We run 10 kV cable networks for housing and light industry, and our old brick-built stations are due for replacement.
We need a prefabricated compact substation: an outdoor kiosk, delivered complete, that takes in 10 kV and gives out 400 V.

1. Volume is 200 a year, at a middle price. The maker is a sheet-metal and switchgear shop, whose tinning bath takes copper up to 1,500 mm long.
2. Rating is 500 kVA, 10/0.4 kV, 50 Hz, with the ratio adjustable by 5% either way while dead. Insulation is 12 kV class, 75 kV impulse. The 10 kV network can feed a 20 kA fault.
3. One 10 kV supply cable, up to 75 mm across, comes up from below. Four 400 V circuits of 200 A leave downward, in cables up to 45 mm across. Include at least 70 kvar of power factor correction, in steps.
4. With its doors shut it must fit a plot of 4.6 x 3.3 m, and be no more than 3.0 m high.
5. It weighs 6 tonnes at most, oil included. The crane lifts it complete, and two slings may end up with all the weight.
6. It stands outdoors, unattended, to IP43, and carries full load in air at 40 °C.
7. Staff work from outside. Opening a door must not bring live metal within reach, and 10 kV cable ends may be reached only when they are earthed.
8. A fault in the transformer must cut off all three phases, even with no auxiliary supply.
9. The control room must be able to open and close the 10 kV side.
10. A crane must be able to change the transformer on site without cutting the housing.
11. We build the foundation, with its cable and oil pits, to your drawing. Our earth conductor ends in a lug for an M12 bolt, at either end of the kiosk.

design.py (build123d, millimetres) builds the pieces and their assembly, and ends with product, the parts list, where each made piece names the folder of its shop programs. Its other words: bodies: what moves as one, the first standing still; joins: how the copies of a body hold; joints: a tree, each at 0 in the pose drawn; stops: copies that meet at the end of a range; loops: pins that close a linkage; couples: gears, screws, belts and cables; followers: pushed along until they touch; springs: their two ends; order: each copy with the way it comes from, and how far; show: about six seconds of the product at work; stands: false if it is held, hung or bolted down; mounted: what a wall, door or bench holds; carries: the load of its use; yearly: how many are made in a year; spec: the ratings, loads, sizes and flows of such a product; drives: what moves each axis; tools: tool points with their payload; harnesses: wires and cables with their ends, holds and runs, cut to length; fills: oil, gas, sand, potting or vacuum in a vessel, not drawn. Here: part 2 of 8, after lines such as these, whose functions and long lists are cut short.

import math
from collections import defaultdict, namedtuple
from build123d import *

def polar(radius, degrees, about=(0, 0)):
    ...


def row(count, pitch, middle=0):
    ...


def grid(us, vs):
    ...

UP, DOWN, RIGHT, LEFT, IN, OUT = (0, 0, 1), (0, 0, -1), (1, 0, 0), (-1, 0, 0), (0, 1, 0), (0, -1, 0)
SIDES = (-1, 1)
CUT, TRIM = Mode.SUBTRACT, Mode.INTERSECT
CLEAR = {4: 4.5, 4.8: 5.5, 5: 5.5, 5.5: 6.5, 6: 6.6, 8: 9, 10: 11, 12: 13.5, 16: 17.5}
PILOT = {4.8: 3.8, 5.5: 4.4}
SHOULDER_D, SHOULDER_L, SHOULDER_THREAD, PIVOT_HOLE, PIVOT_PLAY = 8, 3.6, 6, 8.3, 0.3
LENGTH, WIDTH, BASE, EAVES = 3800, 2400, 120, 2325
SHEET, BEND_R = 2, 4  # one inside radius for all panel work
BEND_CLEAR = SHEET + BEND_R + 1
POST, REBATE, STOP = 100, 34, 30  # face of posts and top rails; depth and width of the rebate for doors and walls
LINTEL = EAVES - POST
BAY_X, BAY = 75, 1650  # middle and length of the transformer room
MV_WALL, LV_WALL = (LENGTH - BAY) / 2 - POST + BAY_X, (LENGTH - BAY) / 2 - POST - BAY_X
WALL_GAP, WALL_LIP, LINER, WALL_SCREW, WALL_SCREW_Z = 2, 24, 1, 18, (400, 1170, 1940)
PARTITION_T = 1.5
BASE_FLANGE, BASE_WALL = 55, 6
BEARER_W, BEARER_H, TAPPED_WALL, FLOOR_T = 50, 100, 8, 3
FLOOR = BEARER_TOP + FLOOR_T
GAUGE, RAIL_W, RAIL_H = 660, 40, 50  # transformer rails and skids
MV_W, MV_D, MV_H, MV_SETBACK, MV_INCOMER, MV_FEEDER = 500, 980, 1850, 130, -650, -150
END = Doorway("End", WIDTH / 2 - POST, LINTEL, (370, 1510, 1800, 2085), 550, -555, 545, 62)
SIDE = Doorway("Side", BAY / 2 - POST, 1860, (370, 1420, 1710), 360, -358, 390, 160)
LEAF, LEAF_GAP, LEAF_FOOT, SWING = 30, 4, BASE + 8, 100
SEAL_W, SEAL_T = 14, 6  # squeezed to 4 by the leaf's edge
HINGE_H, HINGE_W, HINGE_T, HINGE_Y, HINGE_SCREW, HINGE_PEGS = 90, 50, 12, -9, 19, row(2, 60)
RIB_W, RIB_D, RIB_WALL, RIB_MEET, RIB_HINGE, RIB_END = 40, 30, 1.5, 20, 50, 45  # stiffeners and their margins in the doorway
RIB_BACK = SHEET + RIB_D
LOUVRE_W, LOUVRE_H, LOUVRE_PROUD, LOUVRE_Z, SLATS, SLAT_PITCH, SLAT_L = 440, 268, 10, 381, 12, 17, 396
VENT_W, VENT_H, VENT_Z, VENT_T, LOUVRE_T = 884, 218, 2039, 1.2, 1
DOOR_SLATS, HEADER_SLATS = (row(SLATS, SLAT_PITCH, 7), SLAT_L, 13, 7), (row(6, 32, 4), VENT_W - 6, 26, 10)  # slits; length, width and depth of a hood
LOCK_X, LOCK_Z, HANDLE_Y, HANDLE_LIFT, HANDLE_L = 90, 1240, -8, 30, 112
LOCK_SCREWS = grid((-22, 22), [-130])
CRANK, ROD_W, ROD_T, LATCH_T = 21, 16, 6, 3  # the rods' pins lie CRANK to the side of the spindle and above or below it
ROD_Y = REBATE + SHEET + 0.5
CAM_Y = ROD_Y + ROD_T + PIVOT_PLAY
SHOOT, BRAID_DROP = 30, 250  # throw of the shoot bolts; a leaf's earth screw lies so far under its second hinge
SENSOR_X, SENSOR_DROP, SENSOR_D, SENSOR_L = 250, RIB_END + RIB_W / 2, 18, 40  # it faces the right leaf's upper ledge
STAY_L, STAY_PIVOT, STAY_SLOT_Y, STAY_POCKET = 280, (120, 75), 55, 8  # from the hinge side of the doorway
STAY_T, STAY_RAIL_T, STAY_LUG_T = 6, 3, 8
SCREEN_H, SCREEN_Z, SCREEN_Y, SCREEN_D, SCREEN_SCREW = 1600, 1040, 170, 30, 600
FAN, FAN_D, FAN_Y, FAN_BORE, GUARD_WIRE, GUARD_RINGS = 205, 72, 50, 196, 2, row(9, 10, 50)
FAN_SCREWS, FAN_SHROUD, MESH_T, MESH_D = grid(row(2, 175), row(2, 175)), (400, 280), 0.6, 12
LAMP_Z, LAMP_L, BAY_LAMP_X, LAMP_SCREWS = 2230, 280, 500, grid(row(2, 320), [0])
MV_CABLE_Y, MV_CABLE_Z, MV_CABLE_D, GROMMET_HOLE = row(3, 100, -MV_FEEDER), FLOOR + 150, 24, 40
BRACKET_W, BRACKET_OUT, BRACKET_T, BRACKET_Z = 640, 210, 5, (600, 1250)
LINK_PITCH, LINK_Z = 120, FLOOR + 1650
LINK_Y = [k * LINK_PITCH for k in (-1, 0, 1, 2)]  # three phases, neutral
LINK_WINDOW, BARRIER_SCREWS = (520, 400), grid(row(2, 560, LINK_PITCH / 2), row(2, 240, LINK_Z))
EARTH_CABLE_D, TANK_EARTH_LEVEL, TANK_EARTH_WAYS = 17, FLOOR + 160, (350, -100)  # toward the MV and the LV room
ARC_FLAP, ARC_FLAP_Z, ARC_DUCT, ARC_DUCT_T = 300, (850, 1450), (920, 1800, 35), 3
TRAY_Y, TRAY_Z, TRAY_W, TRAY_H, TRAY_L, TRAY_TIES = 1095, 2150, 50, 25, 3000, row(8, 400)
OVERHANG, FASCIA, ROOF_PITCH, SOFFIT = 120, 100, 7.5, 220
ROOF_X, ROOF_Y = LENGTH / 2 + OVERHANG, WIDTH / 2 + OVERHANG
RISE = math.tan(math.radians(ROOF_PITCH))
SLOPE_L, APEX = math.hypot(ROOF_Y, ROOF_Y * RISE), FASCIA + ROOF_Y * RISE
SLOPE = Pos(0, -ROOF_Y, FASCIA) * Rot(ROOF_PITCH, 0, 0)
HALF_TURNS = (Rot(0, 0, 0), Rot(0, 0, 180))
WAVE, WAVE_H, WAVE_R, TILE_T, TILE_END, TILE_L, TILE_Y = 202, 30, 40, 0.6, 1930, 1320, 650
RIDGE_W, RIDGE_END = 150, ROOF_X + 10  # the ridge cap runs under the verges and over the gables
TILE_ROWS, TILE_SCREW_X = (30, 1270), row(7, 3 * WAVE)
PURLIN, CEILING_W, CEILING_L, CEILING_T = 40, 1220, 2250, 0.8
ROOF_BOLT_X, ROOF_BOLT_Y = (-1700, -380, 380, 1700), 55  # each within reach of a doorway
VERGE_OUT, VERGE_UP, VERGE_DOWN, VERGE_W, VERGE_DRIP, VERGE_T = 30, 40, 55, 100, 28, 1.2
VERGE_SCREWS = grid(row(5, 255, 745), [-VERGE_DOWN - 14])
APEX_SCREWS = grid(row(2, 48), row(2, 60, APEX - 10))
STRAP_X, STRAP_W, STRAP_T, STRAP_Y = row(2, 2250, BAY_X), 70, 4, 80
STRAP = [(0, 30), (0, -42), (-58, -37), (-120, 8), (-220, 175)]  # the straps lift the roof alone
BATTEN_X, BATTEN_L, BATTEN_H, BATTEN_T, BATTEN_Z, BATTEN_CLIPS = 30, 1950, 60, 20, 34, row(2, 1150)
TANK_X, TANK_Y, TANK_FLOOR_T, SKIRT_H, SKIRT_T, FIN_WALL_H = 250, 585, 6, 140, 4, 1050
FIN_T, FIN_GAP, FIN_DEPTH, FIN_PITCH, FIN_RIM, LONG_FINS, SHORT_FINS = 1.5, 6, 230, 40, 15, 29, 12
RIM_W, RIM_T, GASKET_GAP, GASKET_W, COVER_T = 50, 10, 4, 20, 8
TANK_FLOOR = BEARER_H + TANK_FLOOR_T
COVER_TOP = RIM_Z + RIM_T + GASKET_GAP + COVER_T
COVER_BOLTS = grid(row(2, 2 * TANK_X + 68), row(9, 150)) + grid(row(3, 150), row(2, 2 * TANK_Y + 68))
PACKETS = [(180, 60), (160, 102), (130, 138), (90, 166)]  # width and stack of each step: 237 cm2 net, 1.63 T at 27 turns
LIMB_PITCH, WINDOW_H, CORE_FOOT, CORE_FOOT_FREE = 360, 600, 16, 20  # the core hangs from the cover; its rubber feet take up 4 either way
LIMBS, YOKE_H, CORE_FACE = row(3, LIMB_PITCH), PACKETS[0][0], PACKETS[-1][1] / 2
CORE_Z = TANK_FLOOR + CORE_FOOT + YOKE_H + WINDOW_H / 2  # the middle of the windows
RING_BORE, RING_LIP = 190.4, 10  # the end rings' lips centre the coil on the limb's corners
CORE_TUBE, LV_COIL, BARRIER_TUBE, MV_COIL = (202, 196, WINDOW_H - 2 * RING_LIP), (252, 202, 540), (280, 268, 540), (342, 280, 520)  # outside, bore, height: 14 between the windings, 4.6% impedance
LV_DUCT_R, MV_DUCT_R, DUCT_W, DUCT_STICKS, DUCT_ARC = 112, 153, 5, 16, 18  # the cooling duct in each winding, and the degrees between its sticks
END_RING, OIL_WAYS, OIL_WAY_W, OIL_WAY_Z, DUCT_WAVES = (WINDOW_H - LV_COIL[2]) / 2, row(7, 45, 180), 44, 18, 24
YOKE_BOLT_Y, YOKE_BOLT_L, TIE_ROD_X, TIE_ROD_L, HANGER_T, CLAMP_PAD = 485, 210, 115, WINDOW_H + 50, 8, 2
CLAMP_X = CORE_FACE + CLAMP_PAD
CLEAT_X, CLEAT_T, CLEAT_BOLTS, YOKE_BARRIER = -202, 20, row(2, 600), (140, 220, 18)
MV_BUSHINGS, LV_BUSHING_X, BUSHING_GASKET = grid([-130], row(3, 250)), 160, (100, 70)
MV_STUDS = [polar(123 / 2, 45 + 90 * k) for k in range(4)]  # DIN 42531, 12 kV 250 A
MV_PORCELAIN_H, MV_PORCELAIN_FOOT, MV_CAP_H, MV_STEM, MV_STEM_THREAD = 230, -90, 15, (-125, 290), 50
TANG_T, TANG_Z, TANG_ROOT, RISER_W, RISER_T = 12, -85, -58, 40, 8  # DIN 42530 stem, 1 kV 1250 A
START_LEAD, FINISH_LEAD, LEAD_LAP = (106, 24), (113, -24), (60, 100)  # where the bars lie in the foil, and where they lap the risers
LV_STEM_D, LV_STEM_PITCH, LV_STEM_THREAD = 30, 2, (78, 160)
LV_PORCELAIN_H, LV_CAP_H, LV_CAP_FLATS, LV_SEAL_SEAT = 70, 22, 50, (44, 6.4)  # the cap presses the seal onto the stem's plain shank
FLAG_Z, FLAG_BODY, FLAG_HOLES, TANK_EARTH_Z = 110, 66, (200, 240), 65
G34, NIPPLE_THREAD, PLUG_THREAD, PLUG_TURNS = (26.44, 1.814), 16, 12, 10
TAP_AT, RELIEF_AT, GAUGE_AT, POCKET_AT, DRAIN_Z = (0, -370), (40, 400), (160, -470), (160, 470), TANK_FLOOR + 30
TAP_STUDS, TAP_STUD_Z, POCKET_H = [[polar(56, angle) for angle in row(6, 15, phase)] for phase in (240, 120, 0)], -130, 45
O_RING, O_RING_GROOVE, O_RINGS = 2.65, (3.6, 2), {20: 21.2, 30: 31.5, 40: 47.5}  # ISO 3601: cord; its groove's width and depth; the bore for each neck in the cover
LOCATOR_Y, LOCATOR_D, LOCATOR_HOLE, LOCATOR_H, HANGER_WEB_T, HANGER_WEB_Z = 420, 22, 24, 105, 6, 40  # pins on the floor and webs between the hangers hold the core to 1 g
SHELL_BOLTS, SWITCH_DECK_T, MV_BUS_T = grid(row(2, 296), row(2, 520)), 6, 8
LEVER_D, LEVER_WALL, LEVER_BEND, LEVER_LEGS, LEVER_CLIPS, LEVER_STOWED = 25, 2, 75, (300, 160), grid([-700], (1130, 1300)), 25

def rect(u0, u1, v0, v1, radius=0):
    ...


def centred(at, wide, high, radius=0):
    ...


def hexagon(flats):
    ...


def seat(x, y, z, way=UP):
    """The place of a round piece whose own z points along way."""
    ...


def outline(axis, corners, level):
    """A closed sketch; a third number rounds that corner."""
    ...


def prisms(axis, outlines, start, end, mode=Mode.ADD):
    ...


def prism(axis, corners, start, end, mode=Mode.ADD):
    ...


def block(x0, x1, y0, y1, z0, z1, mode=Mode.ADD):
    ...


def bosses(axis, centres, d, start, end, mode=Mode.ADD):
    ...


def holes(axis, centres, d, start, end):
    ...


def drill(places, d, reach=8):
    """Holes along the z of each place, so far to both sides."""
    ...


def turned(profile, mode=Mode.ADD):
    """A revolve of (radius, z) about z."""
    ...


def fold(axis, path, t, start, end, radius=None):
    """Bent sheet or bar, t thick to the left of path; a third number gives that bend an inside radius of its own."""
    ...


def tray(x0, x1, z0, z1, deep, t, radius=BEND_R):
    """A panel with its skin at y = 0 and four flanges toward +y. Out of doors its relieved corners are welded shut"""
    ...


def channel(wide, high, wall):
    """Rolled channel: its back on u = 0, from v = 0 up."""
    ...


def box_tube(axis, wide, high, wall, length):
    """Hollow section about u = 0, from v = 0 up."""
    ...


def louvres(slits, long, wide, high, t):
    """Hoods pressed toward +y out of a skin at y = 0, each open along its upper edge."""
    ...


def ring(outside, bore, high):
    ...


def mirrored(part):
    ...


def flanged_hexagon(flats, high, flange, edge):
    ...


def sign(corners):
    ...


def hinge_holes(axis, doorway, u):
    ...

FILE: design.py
def make_fan_frame():
    with BuildPart() as piece:
        prism("Z", centred((0, 0), FAN, FAN, 10), 0, 5)
        bosses("Z", [(0, 0)], FAN - 2, 0, FAN_D)
        holes("Z", [(0, 0)], FAN_BORE, 0, FAN_D)
        prisms("Z", [centred((0, 0), FAN - 4, 8), centred((0, 0), 8, FAN - 4)], 0, 5)  # struts
        turned([(0, 0), (45, 0), (45, 12), (6, 12), (6, 50), (0, 50)])  # stator and its bearing
        prisms("Z", [centred((0, 0), FAN - 4, GUARD_WIRE), centred((0, 0), GUARD_WIRE, FAN - 4)], FAN_D, FAN_D + GUARD_WIRE)  # finger guard
        for radius in GUARD_RINGS:
            turned(centred((radius, FAN_D + GUARD_WIRE / 2), GUARD_WIRE, GUARD_WIRE))
        holes("Z", FAN_SCREWS, CLEAR[4.8], 0, 5)
    return piece.part


def make_fan_rotor():
    with BuildPart() as blade:
        prism("X", [(-28, 20), (-28, 22), (28, 62), (28, 60)], 30, 90)
    with BuildPart() as piece:
        turned([(6.05, 12.5), (45, 12.5), (45, 68, 5), (0, 68), (0, 50), (6.05, 50)])
        with PolarLocations(0, 5):
            add(blade.part)
    return piece.part


def wall_holes(wide):
    return grid(row(2, wide - 2 * WALL_SCREW), WALL_SCREW_Z)


def wall_panel(wide):
    half, deep, top, relief = wide / 2 - WALL_GAP, REBATE - LINER, LINTEL - WALL_GAP, BEND_R + SHEET + 0.5
    with BuildPart() as piece:
        fold("X", [(deep - 2 * SHEET, top), (0, top), (0, BASE), (deep - 2 * SHEET, BASE)], SHEET, relief - half, half - relief)
        fold("Z", [(WALL_LIP - half, deep), (-half, deep), (-half, 0), (half, 0), (half, deep), (half - WALL_LIP, deep)], SHEET, BASE + relief, top - relief)  # lips for the screws
        for z, s in ((BASE, 1), (top, -1)):
            block(-half, half, deep - BEND_CLEAR, deep, z + s * relief, z + s * 80, CUT)  # room for the brake's punch
        holes("Y", wall_holes(wide), PILOT[5.5], deep - SHEET, deep)
    return piece.part


def wall_liner(wide):
    with BuildPart() as piece:
        block(5 - wide / 2, wide / 2 - 5, REBATE - LINER, REBATE, BASE, LINTEL - 5)
        holes("Y", wall_holes(wide), CLEAR[5.5], REBATE - LINER, REBATE)
    return piece.part


def wall_insulation(wide):
    with BuildPart() as piece:
        block(STOP + 5 - wide / 2, wide / 2 - STOP - 5, SHEET, SHEET + 30, BASE + BEND_CLEAR, LINTEL - WALL_GAP - BEND_CLEAR)
    return piece.part


def make_mv_wall():
    return wall_panel(MV_WALL)


def make_lv_wall():
    return wall_panel(LV_WALL)


def make_mv_liner():
    return wall_liner(MV_WALL)


def make_lv_liner():
    return wall_liner(LV_WALL)


def make_mv_wall_insulation():
    return wall_insulation(MV_WALL)


def make_lv_wall_insulation():
    return wall_insulation(LV_WALL)


def partition(s):
    half = WIDTH / 2 - REBATE - SHEET
    tray(-half, half, FLOOR, EAVES - 5, STOP, PARTITION_T)
    prisms("Y", [rect(u * (WIDTH / 2 - BASE_FLANGE - 2), u * half, FLOOR, BASE + 4) for u in SIDES], 0, STOP, CUT)  # clears the base's flanges
    prism("Y", centred((s * TRAY_Y, TRAY_Z + TRAY_H), TRAY_W + 1, 2 * TRAY_H), 0, PARTITION_T, CUT)
    holes("X", grid([WALL_SCREW], WALL_SCREW_Z), CLEAR[5.5], -half, half)
    holes("Y", grid(row(2, WIDTH - 2 * (SCREEN_Y - WALL_SCREW)), row(2, 2 * SCREEN_SCREW, SCREEN_Z)), PILOT[5.5], 0, PARTITION_T)
    holes("Y", [(x, LAMP_Z + z) for x, z in LAMP_SCREWS], PILOT[4.8], 0, PARTITION_T)


def make_mv_partition():
    with BuildPart() as piece:
        partition(1)
        holes("Y", [*grid(MV_CABLE_Y, [MV_CABLE_Z]), (TANK_EARTH_WAYS[0], TANK_EARTH_LEVEL)], GROMMET_HOLE, 0, PARTITION_T)
        prisms("Y", [centred((-u, FLOOR + z + ARC_FLAP / 2), ARC_FLAP + 20, ARC_FLAP + 20, 10) for u, z in grid((MV_INCOMER, MV_FEEDER), ARC_FLAP_Z)], 0, PARTITION_T, CUT)  # the arc flaps open through these
        holes("Y", LEVER_CLIPS, PILOT[4.8], 0, PARTITION_T)
        holes("Y", [(BAY_LAMP_X + x, LAMP_Z + z) for x, z in LAMP_SCREWS], PILOT[4.8], 0, PARTITION_T)
    return piece.part


def make_arc_duct():
    """It closes the gap behind the MV cabinets, so that an arc's gas goes into the transformer room."""
    wide, high, deep = ARC_DUCT
    with BuildPart() as piece:
        fold("X", [(-wide / 2, BEND_CLEAR), (-wide / 2, high), (wide / 2, high), (wide / 2, BEND_CLEAR)], ARC_DUCT_T, -deep, 0)
    return piece.part


def make_lv_partition():
    with BuildPart() as piece:
        partition(-1)
        prism("Y", centred((-LINK_PITCH / 2, LINK_Z), *LINK_WINDOW, 10), 0, PARTITION_T, CUT)  # one window round all four bars, through which their joints are reached
        holes("Y", [(-TANK_EARTH_WAYS[1], TANK_EARTH_LEVEL)], GROMMET_HOLE, 0, PARTITION_T)
        holes("Y", [(-y, z) for y, z in BARRIER_SCREWS], PILOT[4.8], 0, PARTITION_T)
    return piece.part


def make_screen():
    with BuildPart() as piece:
        tray(0, BAY / 2, -SCREEN_H / 2, SCREEN_H / 2, SCREEN_D, PARTITION_T)
        holes("X", grid([WALL_SCREW], row(2, 2 * SCREEN_SCREW)), CLEAR[5.5], BAY / 2 - PARTITION_T, BAY / 2)
        holes("X", [(WALL_SCREW, SCREEN_SCREW)], CLEAR[5.5], 0, PARTITION_T)
        holes("X", [(WALL_SCREW, -SCREEN_SCREW)], PILOT[5.5], 0, PARTITION_T)
        prisms("Y", [centred(at, 20, 240) for at in grid(row(25, 30, BAY / 4), row(6, 255))], 0, PARTITION_T, CUT)
    return piece.part


def make_lamp():
    with BuildPart() as piece:
        prism("Z", centred((0, 0), 340, 40, 8), 0, 3)
        prism("X", [(-20, 3), (20, 3), (20, 40, 19), (-20, 40, 19)], -LAMP_L / 2, LAMP_L / 2)
        holes("Z", LAMP_SCREWS, CLEAR[4.8], 0, 3)
    return piece.part


def grommet(panel, bore=MV_CABLE_D):
    r = GROMMET_HOLE / 2
    with BuildPart() as piece:
        turned([(bore / 2, -4), (r + 4, -4), (r + 4, 0), (r, 0), (r, panel), (r + 1.5, panel), (r + 1.5, panel + 1.5), (r - 3, panel + 8), (bore / 2, panel + 8)])
    return piece.part


def make_grommet():
    return grommet(PARTITION_T)


def make_twin_grommet():
    return grommet(2 * SHEET)


def make_floor_grommet():
    return grommet(SHEET)


def make_deck_grommet():
    return grommet(SWITCH_DECK_T)


def make_bearer_grommet():
    return grommet(TAPPED_WALL, EARTH_CABLE_D)


def make_earth_grommet():
    return grommet(PARTITION_T, EARTH_CABLE_D)


def make_cable_tray():
    with BuildPart() as piece:
        fold("X", [(-TRAY_W / 2, TRAY_H), (-TRAY_W / 2, 0), (TRAY_W / 2, 0), (TRAY_W / 2, TRAY_H)], 1, -TRAY_L / 2, TRAY_L / 2, 1)
        prisms("Z", [centred(at, 25, 7) for at in grid(row(29, 100), row(2, 22))], 0, 1, CUT)
    return piece.part


def make_tray_bracket():
    with BuildPart() as piece:
        fold("Y", [(BAY / 2, -60), (BAY / 2, 0), (-BAY / 2, 0), (-BAY / 2, -60)], SHEET, -TRAY_W / 2, TRAY_W / 2)
    return piece.part


def make_cable_bracket():
    half = BRACKET_W / 2
    with BuildPart() as piece:
        fold("Z", [(x, s * y) for s in SIDES for x, y in ((BRACKET_OUT, half), (BRACKET_T, half), (BRACKET_T, half + 70))[::s]], BRACKET_T, -15, 15)
        holes("X", grid(row(12, 50), [0]), 12, BRACKET_OUT - BRACKET_T, BRACKET_OUT)
    return piece.part


def make_door_sensor():
    with BuildPart() as piece:
        bosses("Z", [(0, 0)], SENSOR_D, -SHEET, SENSOR_L)
        prism("Z", hexagon(24), 0, 4)
    return piece.part


# Doors. The right leaf (s = 1) carries the lock and shuts over the left one.


def leaf(doorway, s):
    with BuildPart() as piece:
        tray(*sorted((s * LEAF_GAP / 2, s * (doorway.half - LEAF_GAP))), LEAF_FOOT, doorway.top - LEAF_GAP, LEAF, SHEET)
        prism("Y", centred((s * doorway.louvre, LOUVRE_Z), SLAT_L, SLATS * SLAT_PITCH + 8, 5), 0, SHEET, CUT)
        hinge_holes("Y", doorway, s * (doorway.half - HINGE_SCREW))
        if s > 0:
            holes("Y", [(LOCK_X, LOCK_Z)], 46.5, 0, SHEET)
            holes("Y", [(LOCK_X + x, LOCK_Z + z) for x, z in LOCK_SCREWS], CLEAR[6], 0, SHEET)
        else:
            fold("Z", [(-LEAF_GAP / 2, LEAF / 2), (-LEAF_GAP / 2, REBATE), (25, REBATE)], SHEET, BASE + STOP + 7, doorway.top - STOP - 2)  # astragal
    return piece.part


def make_end_left_leaf():
    return leaf(END, -1)


def make_end_right_leaf():
    return leaf(END, 1)


def make_side_left_leaf():
    return leaf(SIDE, -1)


def make_side_right_leaf():
    return leaf(SIDE, 1)


def ledge(doorway):
    with BuildPart() as piece:
        box_tube("Z", RIB_W, RIB_D, RIB_WALL, doorway.half - RIB_MEET - RIB_HINGE)
    return piece.part


def stile(doorway):
    length = doorway.top - BASE - 2 * (RIB_END + RIB_W)
    with BuildPart() as piece:
        box_tube("Z", RIB_W, RIB_D, RIB_WALL, length)
        holes("Y", [(0, doorway.hinges[1] - BRAID_DROP - (BASE + doorway.top) / 2)], PILOT[4.8], RIB_D - RIB_WALL, RIB_D)
    return piece.part


def make_end_leaf_ledge():
    return ledge(END)


def make_side_leaf_ledge():
    return ledge(SIDE)


def make_end_leaf_stile():
    return stile(END)


def make_side_leaf_stile():
    return stile(SIDE)


def make_door_louvre(plain=False):
    with BuildPart() as piece:
        tray(-LOUVRE_W / 2, LOUVRE_W / 2, -LOUVRE_H / 2, LOUVRE_H / 2, LOUVRE_PROUD, LOUVRE_T, 1.5)
        if not plain:
            louvres(*DOOR_SLATS, LOUVRE_T)
    return piece.part


def make_filter_mat():
    with BuildPart() as piece:
        prism("Y", centred((0, 0), LOUVRE_W, LOUVRE_H - 10), 0, 10)
    return piece.part


def door_seal(doorway):
    x, z0, z1 = doorway.half - SHEET, BASE + 5, doorway.top - SHEET
    with BuildPart() as piece:
        block(-x, x, -SEAL_T, 0, z0, z1)
        block(SEAL_W - x, x - SEAL_W, -SEAL_T, 0, z0 + SEAL_W, z1 - SEAL_W, CUT)
        prisms("Y", [rect(-SEAL_W / 2, SEAL_W / 2, *span) for span in ((z0, BASE + STOP + 5), (doorway.top - STOP, z1))], -SEAL_T, 0)  # these meet the astragal's seal
    return piece.part


def make_end_door_seal():
    return door_seal(END)


def make_side_door_seal():
    return door_seal(SIDE)


def astragal_seal(doorway):
    with BuildPart() as piece:
        block(0, SEAL_W, -SEAL_T, 0, BASE + STOP + 5, doorway.top - STOP)
    return piece.part


def make_end_astragal_seal():
    return astragal_seal(END)


def make_side_astragal_seal():
    return astragal_seal(SIDE)


def hinge_half(s, knuckles):
    prism("Z", rect(-s * HINGE_Y, s * HINGE_W / 2, -HINGE_T, 0), -HINGE_H / 2, HINGE_H / 2)
    for z0, z1 in knuckles:
        bosses("Z", [(0, HINGE_Y)], 16, z0, z1)
        block(0, -s * HINGE_Y, -HINGE_T, -3, z0, z1)
    bosses("Y", grid([s * HINGE_SCREW], HINGE_PEGS), 6, 0, 3)
    holes("Y", [(s * HINGE_SCREW, 0)], 8, -10, 0)


def make_hinge_frame_half():
    with BuildPart() as piece:
        hinge_half(1, [(s * 22, s * HINGE_H / 2) for s in SIDES])
        bosses("Z", [(0, HINGE_Y)], 8, -22, 22)
    return piece.part


def make_hinge_leaf_half():
    with BuildPart() as piece:
        hinge_half(-1, [(-21.95, 21.95)])
        holes("Z", [(0, HINGE_Y)], 8.1, -22, 22)
    return piece.part


def make_lock_case():
    with BuildPart() as piece:
        prism("Y", rect(-42, 42, -146, 32, 6), -12, 0)
        bosses("Y", [(0, 0)], 46, 0, 24)
        holes("Y", [(0, 0)], 60, -12, -2)
        block(-26, 26, -12, -4, -HANDLE_L - 2, 0, CUT)  # the handle's bed
        holes("Y", [(0, 0)], 16.1, -2, 24)
        block(-3, 15, 20, 24, -3, 15, CUT)  # quarter-turn stops
        holes("Y", [(0, -130)], 22, -12, -10)  # key cylinder
        block(-1, 1, -10, -4, -135, -125, CUT)
        holes("Y", LOCK_SCREWS, 6, -10, 0)
    return piece.part


def make_lock_spindle():
    with BuildPart() as piece:
        bosses("Y", [(0, 0)], 58, -4, -2)
        bosses("Y", [(0, 0)], 16, -2, CAM_Y)
        bosses("Y", [(0, 0)], 22, 24.1, 27)
        block(-3, 3, 20.2, 23.8, 0, 14)
        block(-5, 5, CAM_Y, CAM_Y + LATCH_T - 0.2, -5, 5)  # square for the cam
        block(-6, 6, -12, -4, -4, 4)
        bosses("X", [(HANDLE_Y, 0)], 4, -20, 20)
        holes("Y", [(0, 0)], 6, CAM_Y - 10, CAM_Y + LATCH_T)
    return piece.part


def make_lock_handle():
    knee = (4, 4 * math.tan(math.radians(HANDLE_LIFT / 2)))
    heel = polar(9, 90 + HANDLE_LIFT, knee)  # lies on the spindle when the handle is out
    with BuildPart() as piece:
        prism("X", [(-4, -HANDLE_L, 2), (4, -HANDLE_L), (*knee, 4), heel, (-4, heel[1])], -25, 25)
        block(-6.1, 6.1, -4, 4, -7, 12, CUT)
        holes("X", [(0, 0)], 4.1, -20.1, 20.1)
    return piece.part


def make_lock_cam():
    tongue = ROD_Y - CAM_Y
    with BuildPart() as piece:
        fold("Z", [(-82, tongue), (-60, tongue), (-42, 0), (36, 0)], LATCH_T, -36, 36)
        prism("Y", [(-82, -10), (-34, -10, 3), (-34, -34, 10), (0, -34, 10), (34, 0, 10), (34, 34, 10), (8, 34, 10), (-14, 12, 5), (-82, 12, 5)], -10, 10, TRIM)
        fold("X", [(tongue, -10), (tongue, -13), polar(16, -75, (tongue, -13))], LATCH_T, -82, -64)  # this ramp draws the leaf onto its seal
        prism("Y", centred((0, 0), 10.2, 10.2), 0, LATCH_T, CUT)
        holes("Y", [(s * CRANK, s * CRANK) for s in SIDES], PIVOT_HOLE, 0, LATCH_T)
    return piece.part


def lock_rod(length):
    with BuildPart() as piece:
        prism("X", [(0, -9), (ROD_T, -9), (ROD_T, length), (0, length - ROD_T)], -ROD_W / 2, ROD_W / 2)  # the bevel draws the leaf's corner in
        holes("Y", [(0, 0)], 6, 0, ROD_T)
    return piece.part


def make_lower_lock_rod():
    return lock_rod(LOCK_Z - CRANK - BASE - 10)


def make_end_lock_rod():
    return lock_rod(END.top - 5 - LOCK_Z - CRANK)


def make_side_lock_rod():
    return lock_rod(SIDE.top - 5 - LOCK_Z - CRANK)


def make_rod_guide():
    with BuildPart() as piece:
        prism("Z", [(-18, RIB_BACK), (18, RIB_BACK), (18, 52, 4), (-18, 52, 4)], -1.5, 1.5)
        prism("Z", centred((0, ROD_Y + ROD_T / 2), ROD_W + 0.8, ROD_T + 0.5), -1.5, 1.5, CUT)
    return piece.part


def make_shoot_bolt_barrel():
    with BuildPart() as piece:
        prism("Z", [(-19, 0), (19, 0), (19, 3), (7, 3), (7, 18, 5), (-7, 18, 5), (-7, 3), (-19, 3)], 0, 125)
        holes("Z", [(0, 10)], 10.2, 0, 125)
        prism("Y", rect(-3.1, 3.1, 47, 53 + SHOOT, 3), 10, 18, CUT)
    return piece.part


def make_shoot_bolt():
    with BuildPart() as piece:
        bosses("Z", [(0, 10)], 10, -SHOOT, 90)
        chamfer(piece.edges().group_by(Axis.Z)[0], 2)
        bosses("Y", [(0, 50)], 6, 10, 30)
        bosses("Y", [(0, 50)], 14, 28, 38)
    return piece.part


def stay_slide(swing):
    """How far from the hinge the stay's pin lies in its rail, with the leaf so far open."""
    reach = math.hypot(STAY_PIVOT[0], STAY_PIVOT[1] - HINGE_Y)
    along, across = polar(reach, math.degrees(math.atan2(STAY_PIVOT[1] - HINGE_Y, STAY_PIVOT[0])) + swing)
    return along + math.sqrt(STAY_L**2 - (across - STAY_SLOT_Y + HINGE_Y) ** 2)


def make_stay_rail():
    slot = stay_slide(0) - stay_slide(SWING) + 2 + SHOULDER_D
    with BuildPart() as piece:
        with BuildSketch():
            with Locations((0, -15)):
                RectangleRounded(270, 60, 5)
            SlotOverall(slot, PIVOT_HOLE, mode=CUT)
            with Locations((slot / 2 - 2 * PIVOT_HOLE, -STAY_POCKET / 2)):  # wind on the open leaf drives the pin in here; a hand draws it out
                SlotCenterToCenter(STAY_POCKET, PIVOT_HOLE, rotation=90, mode=CUT)
        extrude(amount=STAY_RAIL_T)
    return piece.part


def make_stay():
    with BuildPart() as piece:
        prism("Z", rect(-11, STAY_L + 11, -11, 11, 11), 0, STAY_T)
        holes("Z", [(0, 0)], PIVOT_HOLE, 0, STAY_T)
        holes("Z", [(STAY_L, 0)], 6, 0, STAY_T)
    return piece.part


def make_stay_lug():
    """It is welded into the hollow of a post, and reaches round the door's stop."""
    x, y = STAY_PIVOT
    root = [(SHEET, REBATE + 6, 3), (SHEET, 8), (8, SHEET), (80, SHEET), (80, 25, 10)]
    with BuildPart() as piece:
        prism("Z", [*root, (30, y + 15, 10), (-x - 15, y + 15, 12), (-x - 15, y - 15, 12), (-x / 2, REBATE + 6, 10)], -STAY_LUG_T / 2, STAY_LUG_T / 2)
        holes("Z", [(-x, y)], 6, -STAY_LUG_T, STAY_LUG_T)
    return piece.part


def make_key_tag():
    with BuildPart() as piece:
        prism("Y", [(-35, -28), (13, -190), (156, -145), (126, 12), (33, 12), (31, -14)], -0.5, 0.5)
        holes("Y", [(44, 0)], 10, -1, 1)
    return piece.part


def make_tag_tie():
    with BuildPart() as piece:
        prism("Z", rect(-26.2, 44.6, -5.2, 5.2, 1.2), -1.8, 1.8)
        prism("Z", rect(-25, 43.4, -4, 4), -1.8, 1.8, CUT)
        block(26, 32, -9, -4.5, -3, 3)
        prism("Y", [(30, -1.8), (160, -52), (161, -48.5), (31, 1.8)], -8.2, -7)  # tail
    return piece.part


# Roof


def make_eave_beam():
    with BuildPart() as piece:
        fold("X", [polar(50, ROOF_PITCH, (0, FASCIA)), (0, FASCIA), (0, 0), (SOFFIT, 0)], SHEET, SHEET - ROOF_X, ROOF_X - SHEET)
        prisms("Z", [centred((x, STRAP_Y + STRAP_T / 2), STRAP_W + 0.4, STRAP_T + 0.2) for x in STRAP_X], 0, SHEET, CUT)
        prisms("Z", [centred((x, 105), 150, 4, 2) for x in row(16, 220)], 0, SHEET, CUT)  # eave vents
        holes("Z", grid(ROOF_BOLT_X, [OVERHANG + ROOF_BOLT_Y]), 12, 0, SHEET)
        holes("Y", [(BATTEN_X + x, BATTEN_Z) for x in BATTEN_CLIPS], PILOT[4.8], 0, SHEET)
        drill([Pos(0, ROOF_Y) * SLOPE * Pos(x, TILE_ROWS[0]) for x in TILE_SCREW_X], PILOT[5.5])
    return piece.part


def verge_holes():
    spots = [(SLOPE * Pos(0, y, z)).position for y, z in VERGE_SCREWS]
    return [(s * p.Y, p.Z) for s in SIDES for p in spots]


def make_gable():
    half = ROOF_Y - SOFFIT - 0.5
    with BuildPart() as piece:
        prism("X", [(-ROOF_Y, 0), (ROOF_Y, 0), (ROOF_Y, FASCIA), (0, APEX), (-ROOF_Y, FASCIA)], -SHEET, 0)
        block(-SHEET, 0, -half - SHEET, half + SHEET, 0, BEND_CLEAR + 1, CUT)  # bend reliefs
        fold("Y", [(-SOFFIT, 0), (0, 0), (0, 10)], SHEET, -half, half)
        holes("X", verge_holes(), PILOT[4.8], -SHEET, 0)
    return piece.part


def make_ceiling():
    with BuildPart() as piece:
        prism("Z", centred((0, 0), CEILING_W - 1, CEILING_L), 0, CEILING_T)
    return piece.part


def make_truss():
    half, top = ROOF_Y - 80, APEX - PURLIN * math.hypot(1, RISE) - SHEET - CEILING_T
    with BuildPart() as rafter:
        fold("Y", [(20, -10), (20, 0), (-20, 0)], SHEET, 90, SLOPE_L - 10)
    with BuildPart() as piece:
        fold("Y", [(-20, 0), (20, 0), (20, top)], SHEET, -half, half)
        prism("X", [(-half, 0), (half, 0), *[(y, top - BEND_CLEAR - abs(y) * RISE) for y in (half, 0, -half)]], -20, 20, TRIM)
        holes("X", grid(row(4, 280), [110]), 80, 0, 20)
        with Locations(Pos(0, 0, -SHEET - CEILING_T) * SLOPE * Pos(0, 0, -PURLIN)):
            flange = add(rafter.part)
        mirror(flange, about=Plane.XZ)
    return piece.part


def make_purlin():
    with BuildPart() as piece:
        box_tube("X", PURLIN, PURLIN, SHEET, 2 * (ROOF_X - SHEET))
        holes("Z", grid(TILE_SCREW_X, [0]), PILOT[5.5], PURLIN - SHEET, PURLIN)
    return piece.part


def make_roof_insulation():
    with BuildPart() as piece:
        prism("Z", centred((0, 0), CEILING_W - 60, CEILING_L - 30), 0, 50)
    return piece.part


def make_weld_nut():
    with BuildPart() as piece:
        flanged_hexagon(16, 10, 26.5, 2)
        holes("Z", [(0, 0)], 10, 0, 10)
    return piece.part


def wave(k, under=False):
    """Crest k of the roofing; under a lap it is a sheet lower and a little narrower."""
    top, half = (WAVE_H - TILE_T, 13) if under else (WAVE_H, 15)
    return [(k * WAVE - 75, 0), (k * WAVE - half, top), (k * WAVE + half, top), (k * WAVE + 75, 0)]


def lap_edge(crest, s):
    return crest[0] + 16 * s, crest[1] - 8


def wave_sheet(path):
    with BuildPart() as piece:
        fold("Y", path, TILE_T, -TILE_L / 2, TILE_L / 2, WAVE_R)
        holes("Z", grid([x for x in TILE_SCREW_X if path[0][0] < x < path[-1][0]], [y - TILE_Y for y in TILE_ROWS]), CLEAR[5.5], 0, 2 * WAVE_H)
    return piece.part


def make_middle_wave_sheet():
    path = wave(-3, True)[1:] + [p for k in range(-2, 3) for p in wave(k)] + wave(3, True)[:-1]
    return wave_sheet([lap_edge(path[0], -1), *path, lap_edge(path[-1], 1)])


def make_outer_wave_sheet():
    """Under the verge its edge rises to a crest's height, so that the last trough holds its water"""
    path = [p for k in range(3, 11) for p in wave(k)][1:-2]
    with BuildPart() as piece:
        add(wave_sheet([lap_edge(path[0], -1), *path]))
        prisms("Z", [rect(TILE_END, ROOF_X, s * (TILE_Y - 5), s * TILE_L) for s in SIDES], 0, 2 * WAVE_H, CUT)  # clears the verge's cap
    return piece.part


def make_ridge_cap():
    with BuildPart() as piece:
        fold("X", [polar(RIDGE_W, 180 + ROOF_PITCH), (0, 0), polar(RIDGE_W, -ROOF_PITCH)], TILE_T, -RIDGE_END, RIDGE_END, WAVE_R)
        drill([turn * Rot(ROOF_PITCH, 0, 0) * Pos(x, TILE_ROWS[1] - SLOPE_L - (WAVE_H + TILE_T) * RISE) for turn in HALF_TURNS for x in TILE_SCREW_X], CLEAR[5.5])
    return piece.part

def make_right_verge():
    inner, low = VERGE_OUT - VERGE_W, -VERGE_DOWN - 25
    apex_holes = [(SLOPE.inverse() * Pos(0, y, z)).position for y, z in APEX_SCREWS if y < 0]
    with BuildPart() as piece:
        fold("Y", [(VERGE_T, low), (VERGE_T, -VERGE_DOWN), (VERGE_OUT, -VERGE_DOWN), (VERGE_OUT, VERGE_UP), (inner, VERGE_UP), (inner - VERGE_DRIP, VERGE_UP - VERGE_DRIP)], VERGE_T, -20, SLOPE_L + 20)
        prism("X", [(y + z * RISE, z) for y, z in ((0, -100), (SLOPE_L - 0.5, -100), (SLOPE_L - 0.5, 100), (0, 100))], -2 * VERGE_W, VERGE_W, TRIM)  # plumb ends
        block(-2 * VERGE_W, inner + 4, SLOPE_L - RIDGE_W, SLOPE_L + 20, 0, VERGE_W, CUT)  # its drip ends at the ridge cap
        holes("X", VERGE_SCREWS, CLEAR[4.8], 0, VERGE_T)
        holes("X", [(p.Y, p.Z) for p in apex_holes], PILOT[4.8], VERGE_OUT - VERGE_T, VERGE_OUT)
    return piece.part


def make_left_verge():
    return mirrored(make_right_verge())


def make_verge_cap():
    inner, drip = VERGE_OUT - VERGE_W, VERGE_UP - VERGE_DRIP
    with BuildPart() as piece:
        prism("Y", [(VERGE_OUT, -VERGE_DOWN), (VERGE_OUT, VERGE_UP), (inner, VERGE_UP), (inner - VERGE_DRIP, drip), (-38, drip), (-38, -6), (-20, -6), (-20, -VERGE_DOWN)], -VERGE_T / 2, VERGE_T / 2)
    return piece.part


def make_apex_cap():
    with BuildPart() as piece:
        prism("X", [(y, z - abs(y) * RISE) for ys, z in (((-45, 0, 45), -VERGE_DOWN), ((45, 0, -45), VERGE_UP + 2)) for y in ys], 0, VERGE_T)
        holes("X", [(y, z - APEX) for y, z in APEX_SCREWS], CLEAR[4.8], 0, VERGE_T)
    return piece.part


def make_lifting_strap():
    along = (Vector(0, *STRAP[-1]) - Vector(0, *STRAP[-2])).normalized()
    with BuildPart() as piece:
        fold("X", STRAP, STRAP_T, -STRAP_W / 2, STRAP_W / 2, 8)
        drill([seat(*(Vector(0, *STRAP[-1]) - along * 35), (0, along.Z, -along.Y))], 26)
    return piece.part


def make_batten():
    with BuildPart() as piece:
        prism("X", rect(-BATTEN_T, 0, -BATTEN_H / 2, BATTEN_H / 2), -BATTEN_L / 2, BATTEN_L / 2)
        holes("Y", grid(BATTEN_CLIPS, [0]), CLEAR[4.8], -BATTEN_T, 0)
    return piece.part


def make_batten_plate():
    with BuildPart() as piece:
        prism("Y", centred((0, 0), 45, 52, 4), -SHEET, 0)
        holes("Y", [(0, 0)], CLEAR[4.8], -SHEET, 0)
    return piece.part


# Transformer


def make_skid():
    with BuildPart() as piece:
        prism("X", [(u - 30, v) for u, v in channel(BEARER_W, BEARER_H, BASE_WALL)], -GAUGE / 2 - 50, GAUGE / 2 + 50)
        holes("Z", grid(row(2, GAUGE), [0]), CLEAR[12], 0, BASE_WALL)
        holes("Y", [(0, TANK_EARTH_Z)], CLEAR[12], -30, 0)
    return piece.part


def tank_outline(margin, radius=0):
    return centred((0, 0), 2 * (TANK_X + margin), 2 * (TANK_Y + margin), radius)


def make_tank_floor():
    with BuildPart() as piece:
        prism("Z", tank_outline(15, 10), 0, TANK_FLOOR_T)
    return piece.part


def tank_skirt():
    x, y = TANK_X + SKIRT_T - 0.5, TANK_Y + SKIRT_T - 0.5
    fold("Z", [(-x, 0), (-x, -y), (x, -y), (x, 0)], SKIRT_T, 0, SKIRT_H)


def make_tank_skirt():
    with BuildPart() as piece:
        tank_skirt()
    return piece.part


def make_drain_skirt():
    with BuildPart() as piece:
        tank_skirt()
        drill([seat(0, -TANK_Y, DRAIN_Z - TANK_FLOOR, OUT)], 20)
    return piece.part


def fin_wall(half, count):
    with BuildPart() as piece:
        block(-half, half, 0, FIN_T, 0, FIN_WALL_H)
        prisms("Y", [centred((x, FIN_WALL_H / 2), FIN_GAP + 2 * FIN_T, FIN_WALL_H - 2 * FIN_RIM) for x in row(count, FIN_PITCH)], FIN_T, FIN_T + FIN_DEPTH)
        prisms("Y", [centred((x, FIN_WALL_H / 2), FIN_GAP, FIN_WALL_H - 2 * (FIN_RIM + FIN_T)) for x in row(count, FIN_PITCH)], 0, FIN_DEPTH, CUT)
    return piece.part


def make_long_fin_wall():
    return fin_wall(TANK_Y, LONG_FINS)


def make_short_fin_wall():
    return fin_wall(TANK_X + FIN_T, SHORT_FINS)


def make_tank_rim():
    with BuildPart() as piece:
        prism("Z", tank_outline(RIM_W, 10), 0, RIM_T)
        prism("Z", tank_outline(-3, 5), 0, RIM_T, CUT)
        holes("Z", COVER_BOLTS, 10, 0, RIM_T)
    return piece.part


def make_gasket_stop():
    """The cover is bolted down hard on it."""
    with BuildPart() as piece:
        prism("Z", tank_outline(RIM_W - 3, 10), 0, GASKET_GAP)
        prism("Z", tank_outline(GASKET_W + 3.5, 20), 0, GASKET_GAP, CUT)
        holes("Z", COVER_BOLTS, CLEAR[10], 0, GASKET_GAP)
    return piece.part


def make_tank_gasket():
    with BuildPart() as piece:
        prism("Z", tank_outline(GASKET_W + 3, 20), 0, GASKET_GAP + 1)
        prism("Z", tank_outline(3, 5), 0, GASKET_GAP + 1, CUT)
    return piece.part


def make_tank_cover():
    with BuildPart() as piece:
        prism("Z", tank_outline(RIM_W + 5, 10), -COVER_T, 0)
        for centres, d in ((COVER_BOLTS, CLEAR[10]), (MV_BUSHINGS, 74), (grid([LV_BUSHING_X], LINK_Y), 56), ([TAP_AT], 40.5), ([RELIEF_AT, GAUGE_AT], 30), ([POCKET_AT], 20)):
            holes("Z", centres, d, -COVER_T, 0)
    return piece.part


def make_cover_lug():
    with BuildPart() as piece:
        prism("X", [(-45, 0), (45, 0), (30, 85, 25), (-30, 85, 25)], -6, 6)
        holes("X", [(0, 50)], 35, -6, 6)
    return piece.part


def make_core_hanger():
    with BuildPart() as piece:
        prism("X", rect(-25, 25, -30, COVER_TOP - COVER_T - CORE_Z - (WINDOW_H + BASE) / 2), -HANGER_T / 2, HANGER_T / 2)
        holes("X", [(0, 0)], CLEAR[16], -HANGER_T, HANGER_T)
    return piece.part


def make_hanger_web():
    """Welded between two hangers and to the cover."""
    half, top = CLAMP_X - HANGER_T, COVER_TOP - COVER_T - CORE_Z - (WINDOW_H + BASE) / 2
    with BuildPart() as piece:
        prism("Y", rect(-half, half, HANGER_WEB_Z, top), 0, HANGER_WEB_T)
    return piece.part


def make_core_locator():
    r = LOCATOR_D / 2
    with BuildPart() as piece:
        turned([(0, 0), (r, 0), (r, LOCATOR_H - 15), (r - 6, LOCATOR_H), (0, LOCATOR_H)])
    return piece.part


def make_core_foot():
    with BuildPart() as piece:
        prism("Z", centred((0, 0), 100, 70, 5), 0, CORE_FOOT_FREE)
    return piece.part


def stacked(sheet):
    """Packets of laminations on both sides of x = 0; sheet gives the outline for a width."""
    with BuildPart() as piece:
        for (wide, stack), inner in zip(PACKETS, [0] + [stack for wide, stack in PACKETS]):
            for s in SIDES:
                prism("X", sheet(wide), s * inner / 2, s * stack / 2)
    return piece.part


def make_core_yoke():
    z = WINDOW_H / 2
    return stacked(lambda w: [(w / 2 - LIMB_PITCH, z), (-w / 2, z), (0, z + w / 2), (w / 2, z), (LIMB_PITCH - w / 2, z), (LIMB_PITCH + w / 2, z + w), (-LIMB_PITCH - w / 2, z + w)])


def make_outer_limb():
    z = WINDOW_H / 2
    return stacked(lambda w: [(-w / 2, -z), (w / 2, -z - w), (w / 2, z + w), (-w / 2, z)])


def make_middle_limb():
    z = WINDOW_H / 2
    return stacked(lambda w: [(-w / 2, -z), (0, -z - w / 2), (w / 2, -z), (w / 2, z), (0, z + w / 2), (-w / 2, z)])


def make_yoke_clamp():
    with BuildPart() as piece:
        prism("Y", channel(BASE_FLANGE, BASE, BASE_WALL), -YOKE_BOLT_Y - 35, YOKE_BOLT_Y + 35)
        holes("X", grid(row(2, 2 * YOKE_BOLT_Y), [BASE / 2]), CLEAR[16], 0, BASE_WALL)
        holes("Z", grid([TIE_ROD_X - CLAMP_X], row(2, LIMB_PITCH)), CLEAR[12], 0, BASE_WALL)
        holes("Z", grid([TIE_ROD_X - CLAMP_X], CLEAT_BOLTS), 6, BASE - BASE_WALL, BASE)
        holes("Z", grid([TIE_ROD_X - CLAMP_X], row(2, 2 * LOCATOR_Y)), LOCATOR_HOLE, BASE - BASE_WALL, BASE)
    return piece.part


def make_lead_cleat():
    with BuildPart() as piece:
        block(CLEAT_X, 15 - TIE_ROD_X, -YOKE_BOLT_Y, YOKE_BOLT_Y, 0, CLEAT_T)
        holes("Z", grid([-TIE_ROD_X], CLEAT_BOLTS), CLEAR[6], 0, CLEAT_T)
    return piece.part


def make_yoke_barrier():
    wide, long, thick = YOKE_BARRIER
    with BuildPart() as piece:
        prism("Z", centred((0, 0), wide, long), 0, thick)
    return piece.part


def make_clamp_insulation():
    with BuildPart() as piece:
        prism("X", centred((0, BASE / 2), 2 * LIMB_PITCH + YOKE_H, BASE), -CLAMP_PAD, 0)
    return piece.part


def make_yoke_bolt():
    with BuildPart() as piece:
        prism("Z", hexagon(24), 0, 10)
        bosses("Z", [(0, 0)], 16, -YOKE_BOLT_L, 0)
    return piece.part


def make_tie_rod():
    with BuildPart() as piece:
        bosses("Z", [(0, 0)], 12, -TIE_ROD_L, 0)
    return piece.part


def make_core_tube():
    return ring(*CORE_TUBE)


def cooling_duct(radius, high, count=DUCT_STICKS):
    """Oil rises between pressboard sticks that are wound in with the coil"""
    with BuildPart() as gap:
        revolve(outline("Y", rect(radius - DUCT_W / 2, radius + DUCT_W / 2, 0, high), 0), Axis.Z, DUCT_ARC)
    with Locations(*[Rot(0, 0, angle - DUCT_ARC / 2) for angle in row(count, 360 / DUCT_STICKS, 180)]):
        add(gap.part, mode=CUT)


def make_lv_winding():
    with BuildPart() as piece:
        add(ring(*LV_COIL))
        cooling_duct(LV_DUCT_R, LV_COIL[2], DUCT_STICKS - 2)
        prisms("Z", [centred(at, RISER_T, RISER_W) for at in (START_LEAD, FINISH_LEAD)], 0, LV_COIL[2], CUT)
    return piece.part


def make_oil_duct():
    """Corrugated board round the LV winding: it carries the barrier and lets the oil rise."""
    inner, outer, half = LV_COIL[0] / 2 + 0.05, BARRIER_TUBE[1] / 2 - 0.05, 180 / DUCT_WAVES
    with BuildPart() as piece:
        turned(rect(inner, outer, 0, MV_COIL[2]))
        for phase, mouth, floor in ((0, inner - 1, outer - 1), (half, outer + 1, inner + 1)):
            flutes = [[polar(r, angle + share * half) for r, share in ((mouth, -0.55), (floor, -0.35), (floor, 0.35), (mouth, 0.55))] for angle in row(DUCT_WAVES, 2 * half, phase)]
            prisms("Z", flutes, 0, MV_COIL[2], CUT)
    return piece.part


def make_barrier_tube():
    return ring(*BARRIER_TUBE)


def make_mv_winding():
    with BuildPart() as piece:
        add(ring(*MV_COIL))
        cooling_duct(MV_DUCT_R, MV_COIL[2])
    return piece.part


def make_end_ring():
    bore, step, outside, high = CORE_TUBE[0] / 2 + 0.2, MV_COIL[1] / 2 + 0.2, MV_COIL[0] / 2, (WINDOW_H - MV_COIL[2]) / 2
    with BuildPart() as oil_way:
        block(0, outside + 1, -OIL_WAY_W / 2, OIL_WAY_W / 2, OIL_WAY_Z, high)
    with BuildPart() as piece:
        turned([(RING_BORE / 2, 0), (outside, 0), (outside, high), (step, high), (step, END_RING), (bore, END_RING), (bore, RING_LIP), (RING_BORE / 2, RING_LIP)])
        with Locations(*[Rot(0, 0, angle) for angle in OIL_WAYS]):
            add(oil_way.part, mode=CUT)  # to the ducts in and between the windings
        block(0, outside, -RISER_W - 8, RISER_W + 8, 0, high, CUT)  # way out for the foil's leads
    return piece.part


def foil_lead(at, face):
    """Welded along the foil's edge; it passes under the clamp and turns up with its inner side at face."""
    x, out = at[0] + RISER_T / 2, face + RISER_T
    with BuildPart() as piece:
        fold("Y", [(x, -LV_COIL[2]), (x, 12), (out, 12), (out, LEAD_LAP[1])], RISER_T, at[1] - RISER_W / 2, at[1] + RISER_W / 2)
    return piece.part


def make_start_lead():
    return foil_lead(START_LEAD, LV_BUSHING_X - TANG_T / 2)


def make_finish_lead():
    return foil_lead(FINISH_LEAD, LV_BUSHING_X + TANG_T / 2 + RISER_T)


def tang_height():
    return COVER_TOP + TANG_Z - CORE_Z - LV_COIL[2] / 2


def coil_lead(phase):
    x, foot, head, half, top = LV_BUSHING_X + TANG_T / 2, LIMBS[phase] + FINISH_LEAD[1], LINK_Y[phase], RISER_W / 2, tang_height() + 20
    shift = math.copysign(half / 2, head - foot) if phase != 1 else 0
    with BuildPart() as piece:
        prism("X", [(foot - half, LEAD_LAP[0]), (foot + half, LEAD_LAP[0]), (foot + half, 140 - shift, 10), (head + half, 280 - shift, 10), (head + half, top), (head - half, top), (head - half, 280 + shift, 10), (foot - half, 140 + shift, 10)], x, x + RISER_T)
        holes("X", [(head, tang_height())], CLEAR[12], x, x + RISER_T)
    return piece.part


def make_coil_lead_a():
    return coil_lead(0)


def make_coil_lead_b():
    return coil_lead(1)


def make_coil_lead_c():
    return coil_lead(2)


def make_star_bar():
    x, half, (low, high), top = LV_BUSHING_X - TANG_T / 2, RISER_W / 2, LEAD_LAP, tang_height() + 20
    first, last, neutral = LIMBS[0] + START_LEAD[1] - half, LIMBS[-1] + START_LEAD[1] + half, LINK_Y[3]
    with BuildPart() as piece:
        prism("X", [(first, low), (last, low), (last, high), (neutral + half, high, 10), (neutral + half, top), (neutral - half, top), (neutral - half, high, 10), (first, high)], x - RISER_T, x)
        holes("X", [(neutral, tang_height())], CLEAR[12], x - RISER_T, x)
    return piece.part


def sheds(core, reach, heights, root=14, radius=2):
    """The outline of an insulator's sheds, going up."""
    return [(*p, radius) for z in heights for p in ((core, z), (reach, z + 1), (reach, z + 6), (core, z + root))]


def make_mv_porcelain():
    with BuildPart() as piece:
        turned([(8, MV_PORCELAIN_FOOT), (30, MV_PORCELAIN_FOOT), (35, -60), (35, 2.5), (50, 2.5), (50, 25), (34, 25), *sheds(34, 65, row(3, 45, 150), 22), (34, MV_PORCELAIN_H, 4), (8, MV_PORCELAIN_H)])
    return piece.part


def make_bushing_gasket():
    return ring(*BUSHING_GASKET, 3)


def make_bushing_clamp():
    with BuildPart() as piece:
        turned(rect(35, 78, 0, 6))
        block(1, 80, -80, 80, 0, 6, TRIM)
        holes("Z", MV_STUDS, CLEAR[10], 0, 6)
    return piece.part


def make_bushing_stud():
    with BuildPart() as piece:
        turned([(0, 0), (11, 0), (11, 3), (5, 3), (5, 47), (4, 48), (0, 48)])
    return piece.part


def make_mv_stem():
    with BuildPart() as piece:
        bosses("Z", [(0, 0)], 12, *MV_STEM)
        chamfer(piece.edges().filter_by(GeomType.CIRCLE), 1.2)
    return piece.part


def make_mv_stem_seal():
    return ring(23, 12, 4)


def make_mv_bushing_cap():
    with BuildPart() as piece:
        turned([(12.5, 0), (27, 0), (27, MV_CAP_H, 6), (6.25, MV_CAP_H), (6.25, 3.2), (12.5, 3.2)])
    return piece.part


def make_lv_porcelain():
    with BuildPart() as piece:
        turned([(16, -25), (27, -25), (27, 0.5), (35, 0.5), (35, 2.5), (50, 2.5), (50, 20, 4), (38, 26, 4), *sheds(38, 52, [42]), (38, LV_PORCELAIN_H, 4), (16, LV_PORCELAIN_H)])
    return piece.part


def make_lv_lower_porcelain():
    with BuildPart() as piece:
        turned([(16, -45), (45, -45, 8), (45, -COVER_T), (28.5, -COVER_T), (28.5, -28), (16, -28)])
    return piece.part


def make_lv_stem():
    r, top = LV_STEM_D / 2, LV_STEM_THREAD[1]
    with BuildPart() as piece:
        turned([(0, TANG_Z - 20), (25, TANG_Z - 20), (25, -45), (r, -45), (r, top - 2), (r - 2, top), (0, top)])
        prisms("Z", [rect(s * TANG_T / 2, s * 30, -30, 30) for s in SIDES], TANG_Z - 20, TANG_ROOT, CUT)
        holes("X", [(0, TANG_Z)], CLEAR[12], -TANG_T, TANG_T)
    return piece.part


def make_stem_seal():
    return ring(41, LV_STEM_D, 8)


def make_lv_bushing_cap(plain=False):
    (d, deep), r = LV_SEAL_SEAT, LV_STEM_D / 2
    with BuildPart() as piece:
        turned([(d / 2, 0), (29, 0), (29, LV_CAP_H), (r, LV_CAP_H), (r, deep), (d / 2, deep)])
        if not plain:
            prisms("Z", [rect(s * LV_CAP_FLATS / 2, s * 30, -30, 30) for s in SIDES], LV_CAP_H / 2, LV_CAP_H, CUT)
    return piece.part


def plain_nut(flats, d, high):
    with BuildPart() as piece:
        prism("Z", hexagon(flats), 0, high)
        holes("Z", [(0, 0)], d, 0, high)
    return piece.part


def make_stem_nut():
    return plain_nut(46, 30, 15)


def make_bushing_flag():
    with BuildPart() as piece:
        block(-22.5, 22.5, -30, 30, FLAG_Z, FLAG_Z + FLAG_BODY)
        block(-TANG_T / 2, TANG_T / 2, -30, 30, FLAG_Z, FLAG_HOLES[1] + 20)
        holes("Z", [(0, 0)], LV_STEM_D, FLAG_Z, LV_STEM_THREAD[1] + 8)
        holes("X", grid([0], FLAG_HOLES), CLEAR[12], -TANG_T, TANG_T)  # bar end 60, DIN 43673
    return piece.part


def make_tap_changer():
    with BuildPart() as piece:
        turned([(8.1, 14), (20, 14), (20, -COVER_T), (32, -COVER_T), (32, -20), (72, -30), (72, -110), (0, -110), (0, -100), (66, -100), (66, -36), (8.1, -36)])
        bosses("Z", sum(TAP_STUDS, []), 8, TAP_STUD_Z, -97)
        o_ring_groove(40, -COVER_T, -1)
    return piece.part


def make_tap_changer_knob():
    with BuildPart() as piece:
        turned([(0, 45), (18, 45, 3), (18, 14.1), (8, 14.1), (8, -36.1), (16, -36.1), (16, -97), (0, -97)])
        block(-4, 18, -3, 3, 45, 52)  # pointer
        with Locations((0, 0, -93)), PolarLocations(34, 3):
            Box(54, 22, 8)  # each arm bridges two studs
    return piece.part


def make_tap_changer_nut():
    return plain_nut(55, 40, 10)


def o_ring_groove(neck, face, s=1):
    (wide, deep), r = O_RING_GROOVE, (O_RINGS[neck] + O_RING) / 2
    turned(rect(r - wide / 2, r + wide / 2, face, face + s * deep), CUT)


def make_o_ring(neck):
    with BuildPart() as piece:
        Torus((O_RINGS[neck] + O_RING) / 2, O_RING / 2)
    return piece.part


def screwed_fitting(d, profile, below=14):
    with BuildPart() as piece:
        turned([(0, -below), (d / 2 - 2, -below), (d / 2 - 2, -12), (d / 2, -12), (d / 2, 0), *profile])
        prism("Z", hexagon(d + 11), 0, 12)
        o_ring_groove(d, 0)
    return piece.part


def make_relief_valve():
    return screwed_fitting(30, [(15, 25), (30, 25), (30, 70, 8), (0, 70)])


def make_oil_gauge():
    return screwed_fitting(30, [(15, 20), (25, 20), (25, 130), (30, 130), (30, 155, 6), (0, 155)])


def make_thermometer_pocket():
    return screwed_fitting(20, [(10, 20), (14, 20), (14, POCKET_H, 3), (0, POCKET_H)], 128)


def make_drain_nipple():
    r = G34[0] / 2
    with BuildPart() as piece:
        turned([(10, 0), (r, 0), (r, 48.5), (r - 1.5, 50), (10, 50)])
    return piece.part


def make_rating_plate():
    return sign(centred((0, 0), 150, 100, 4))
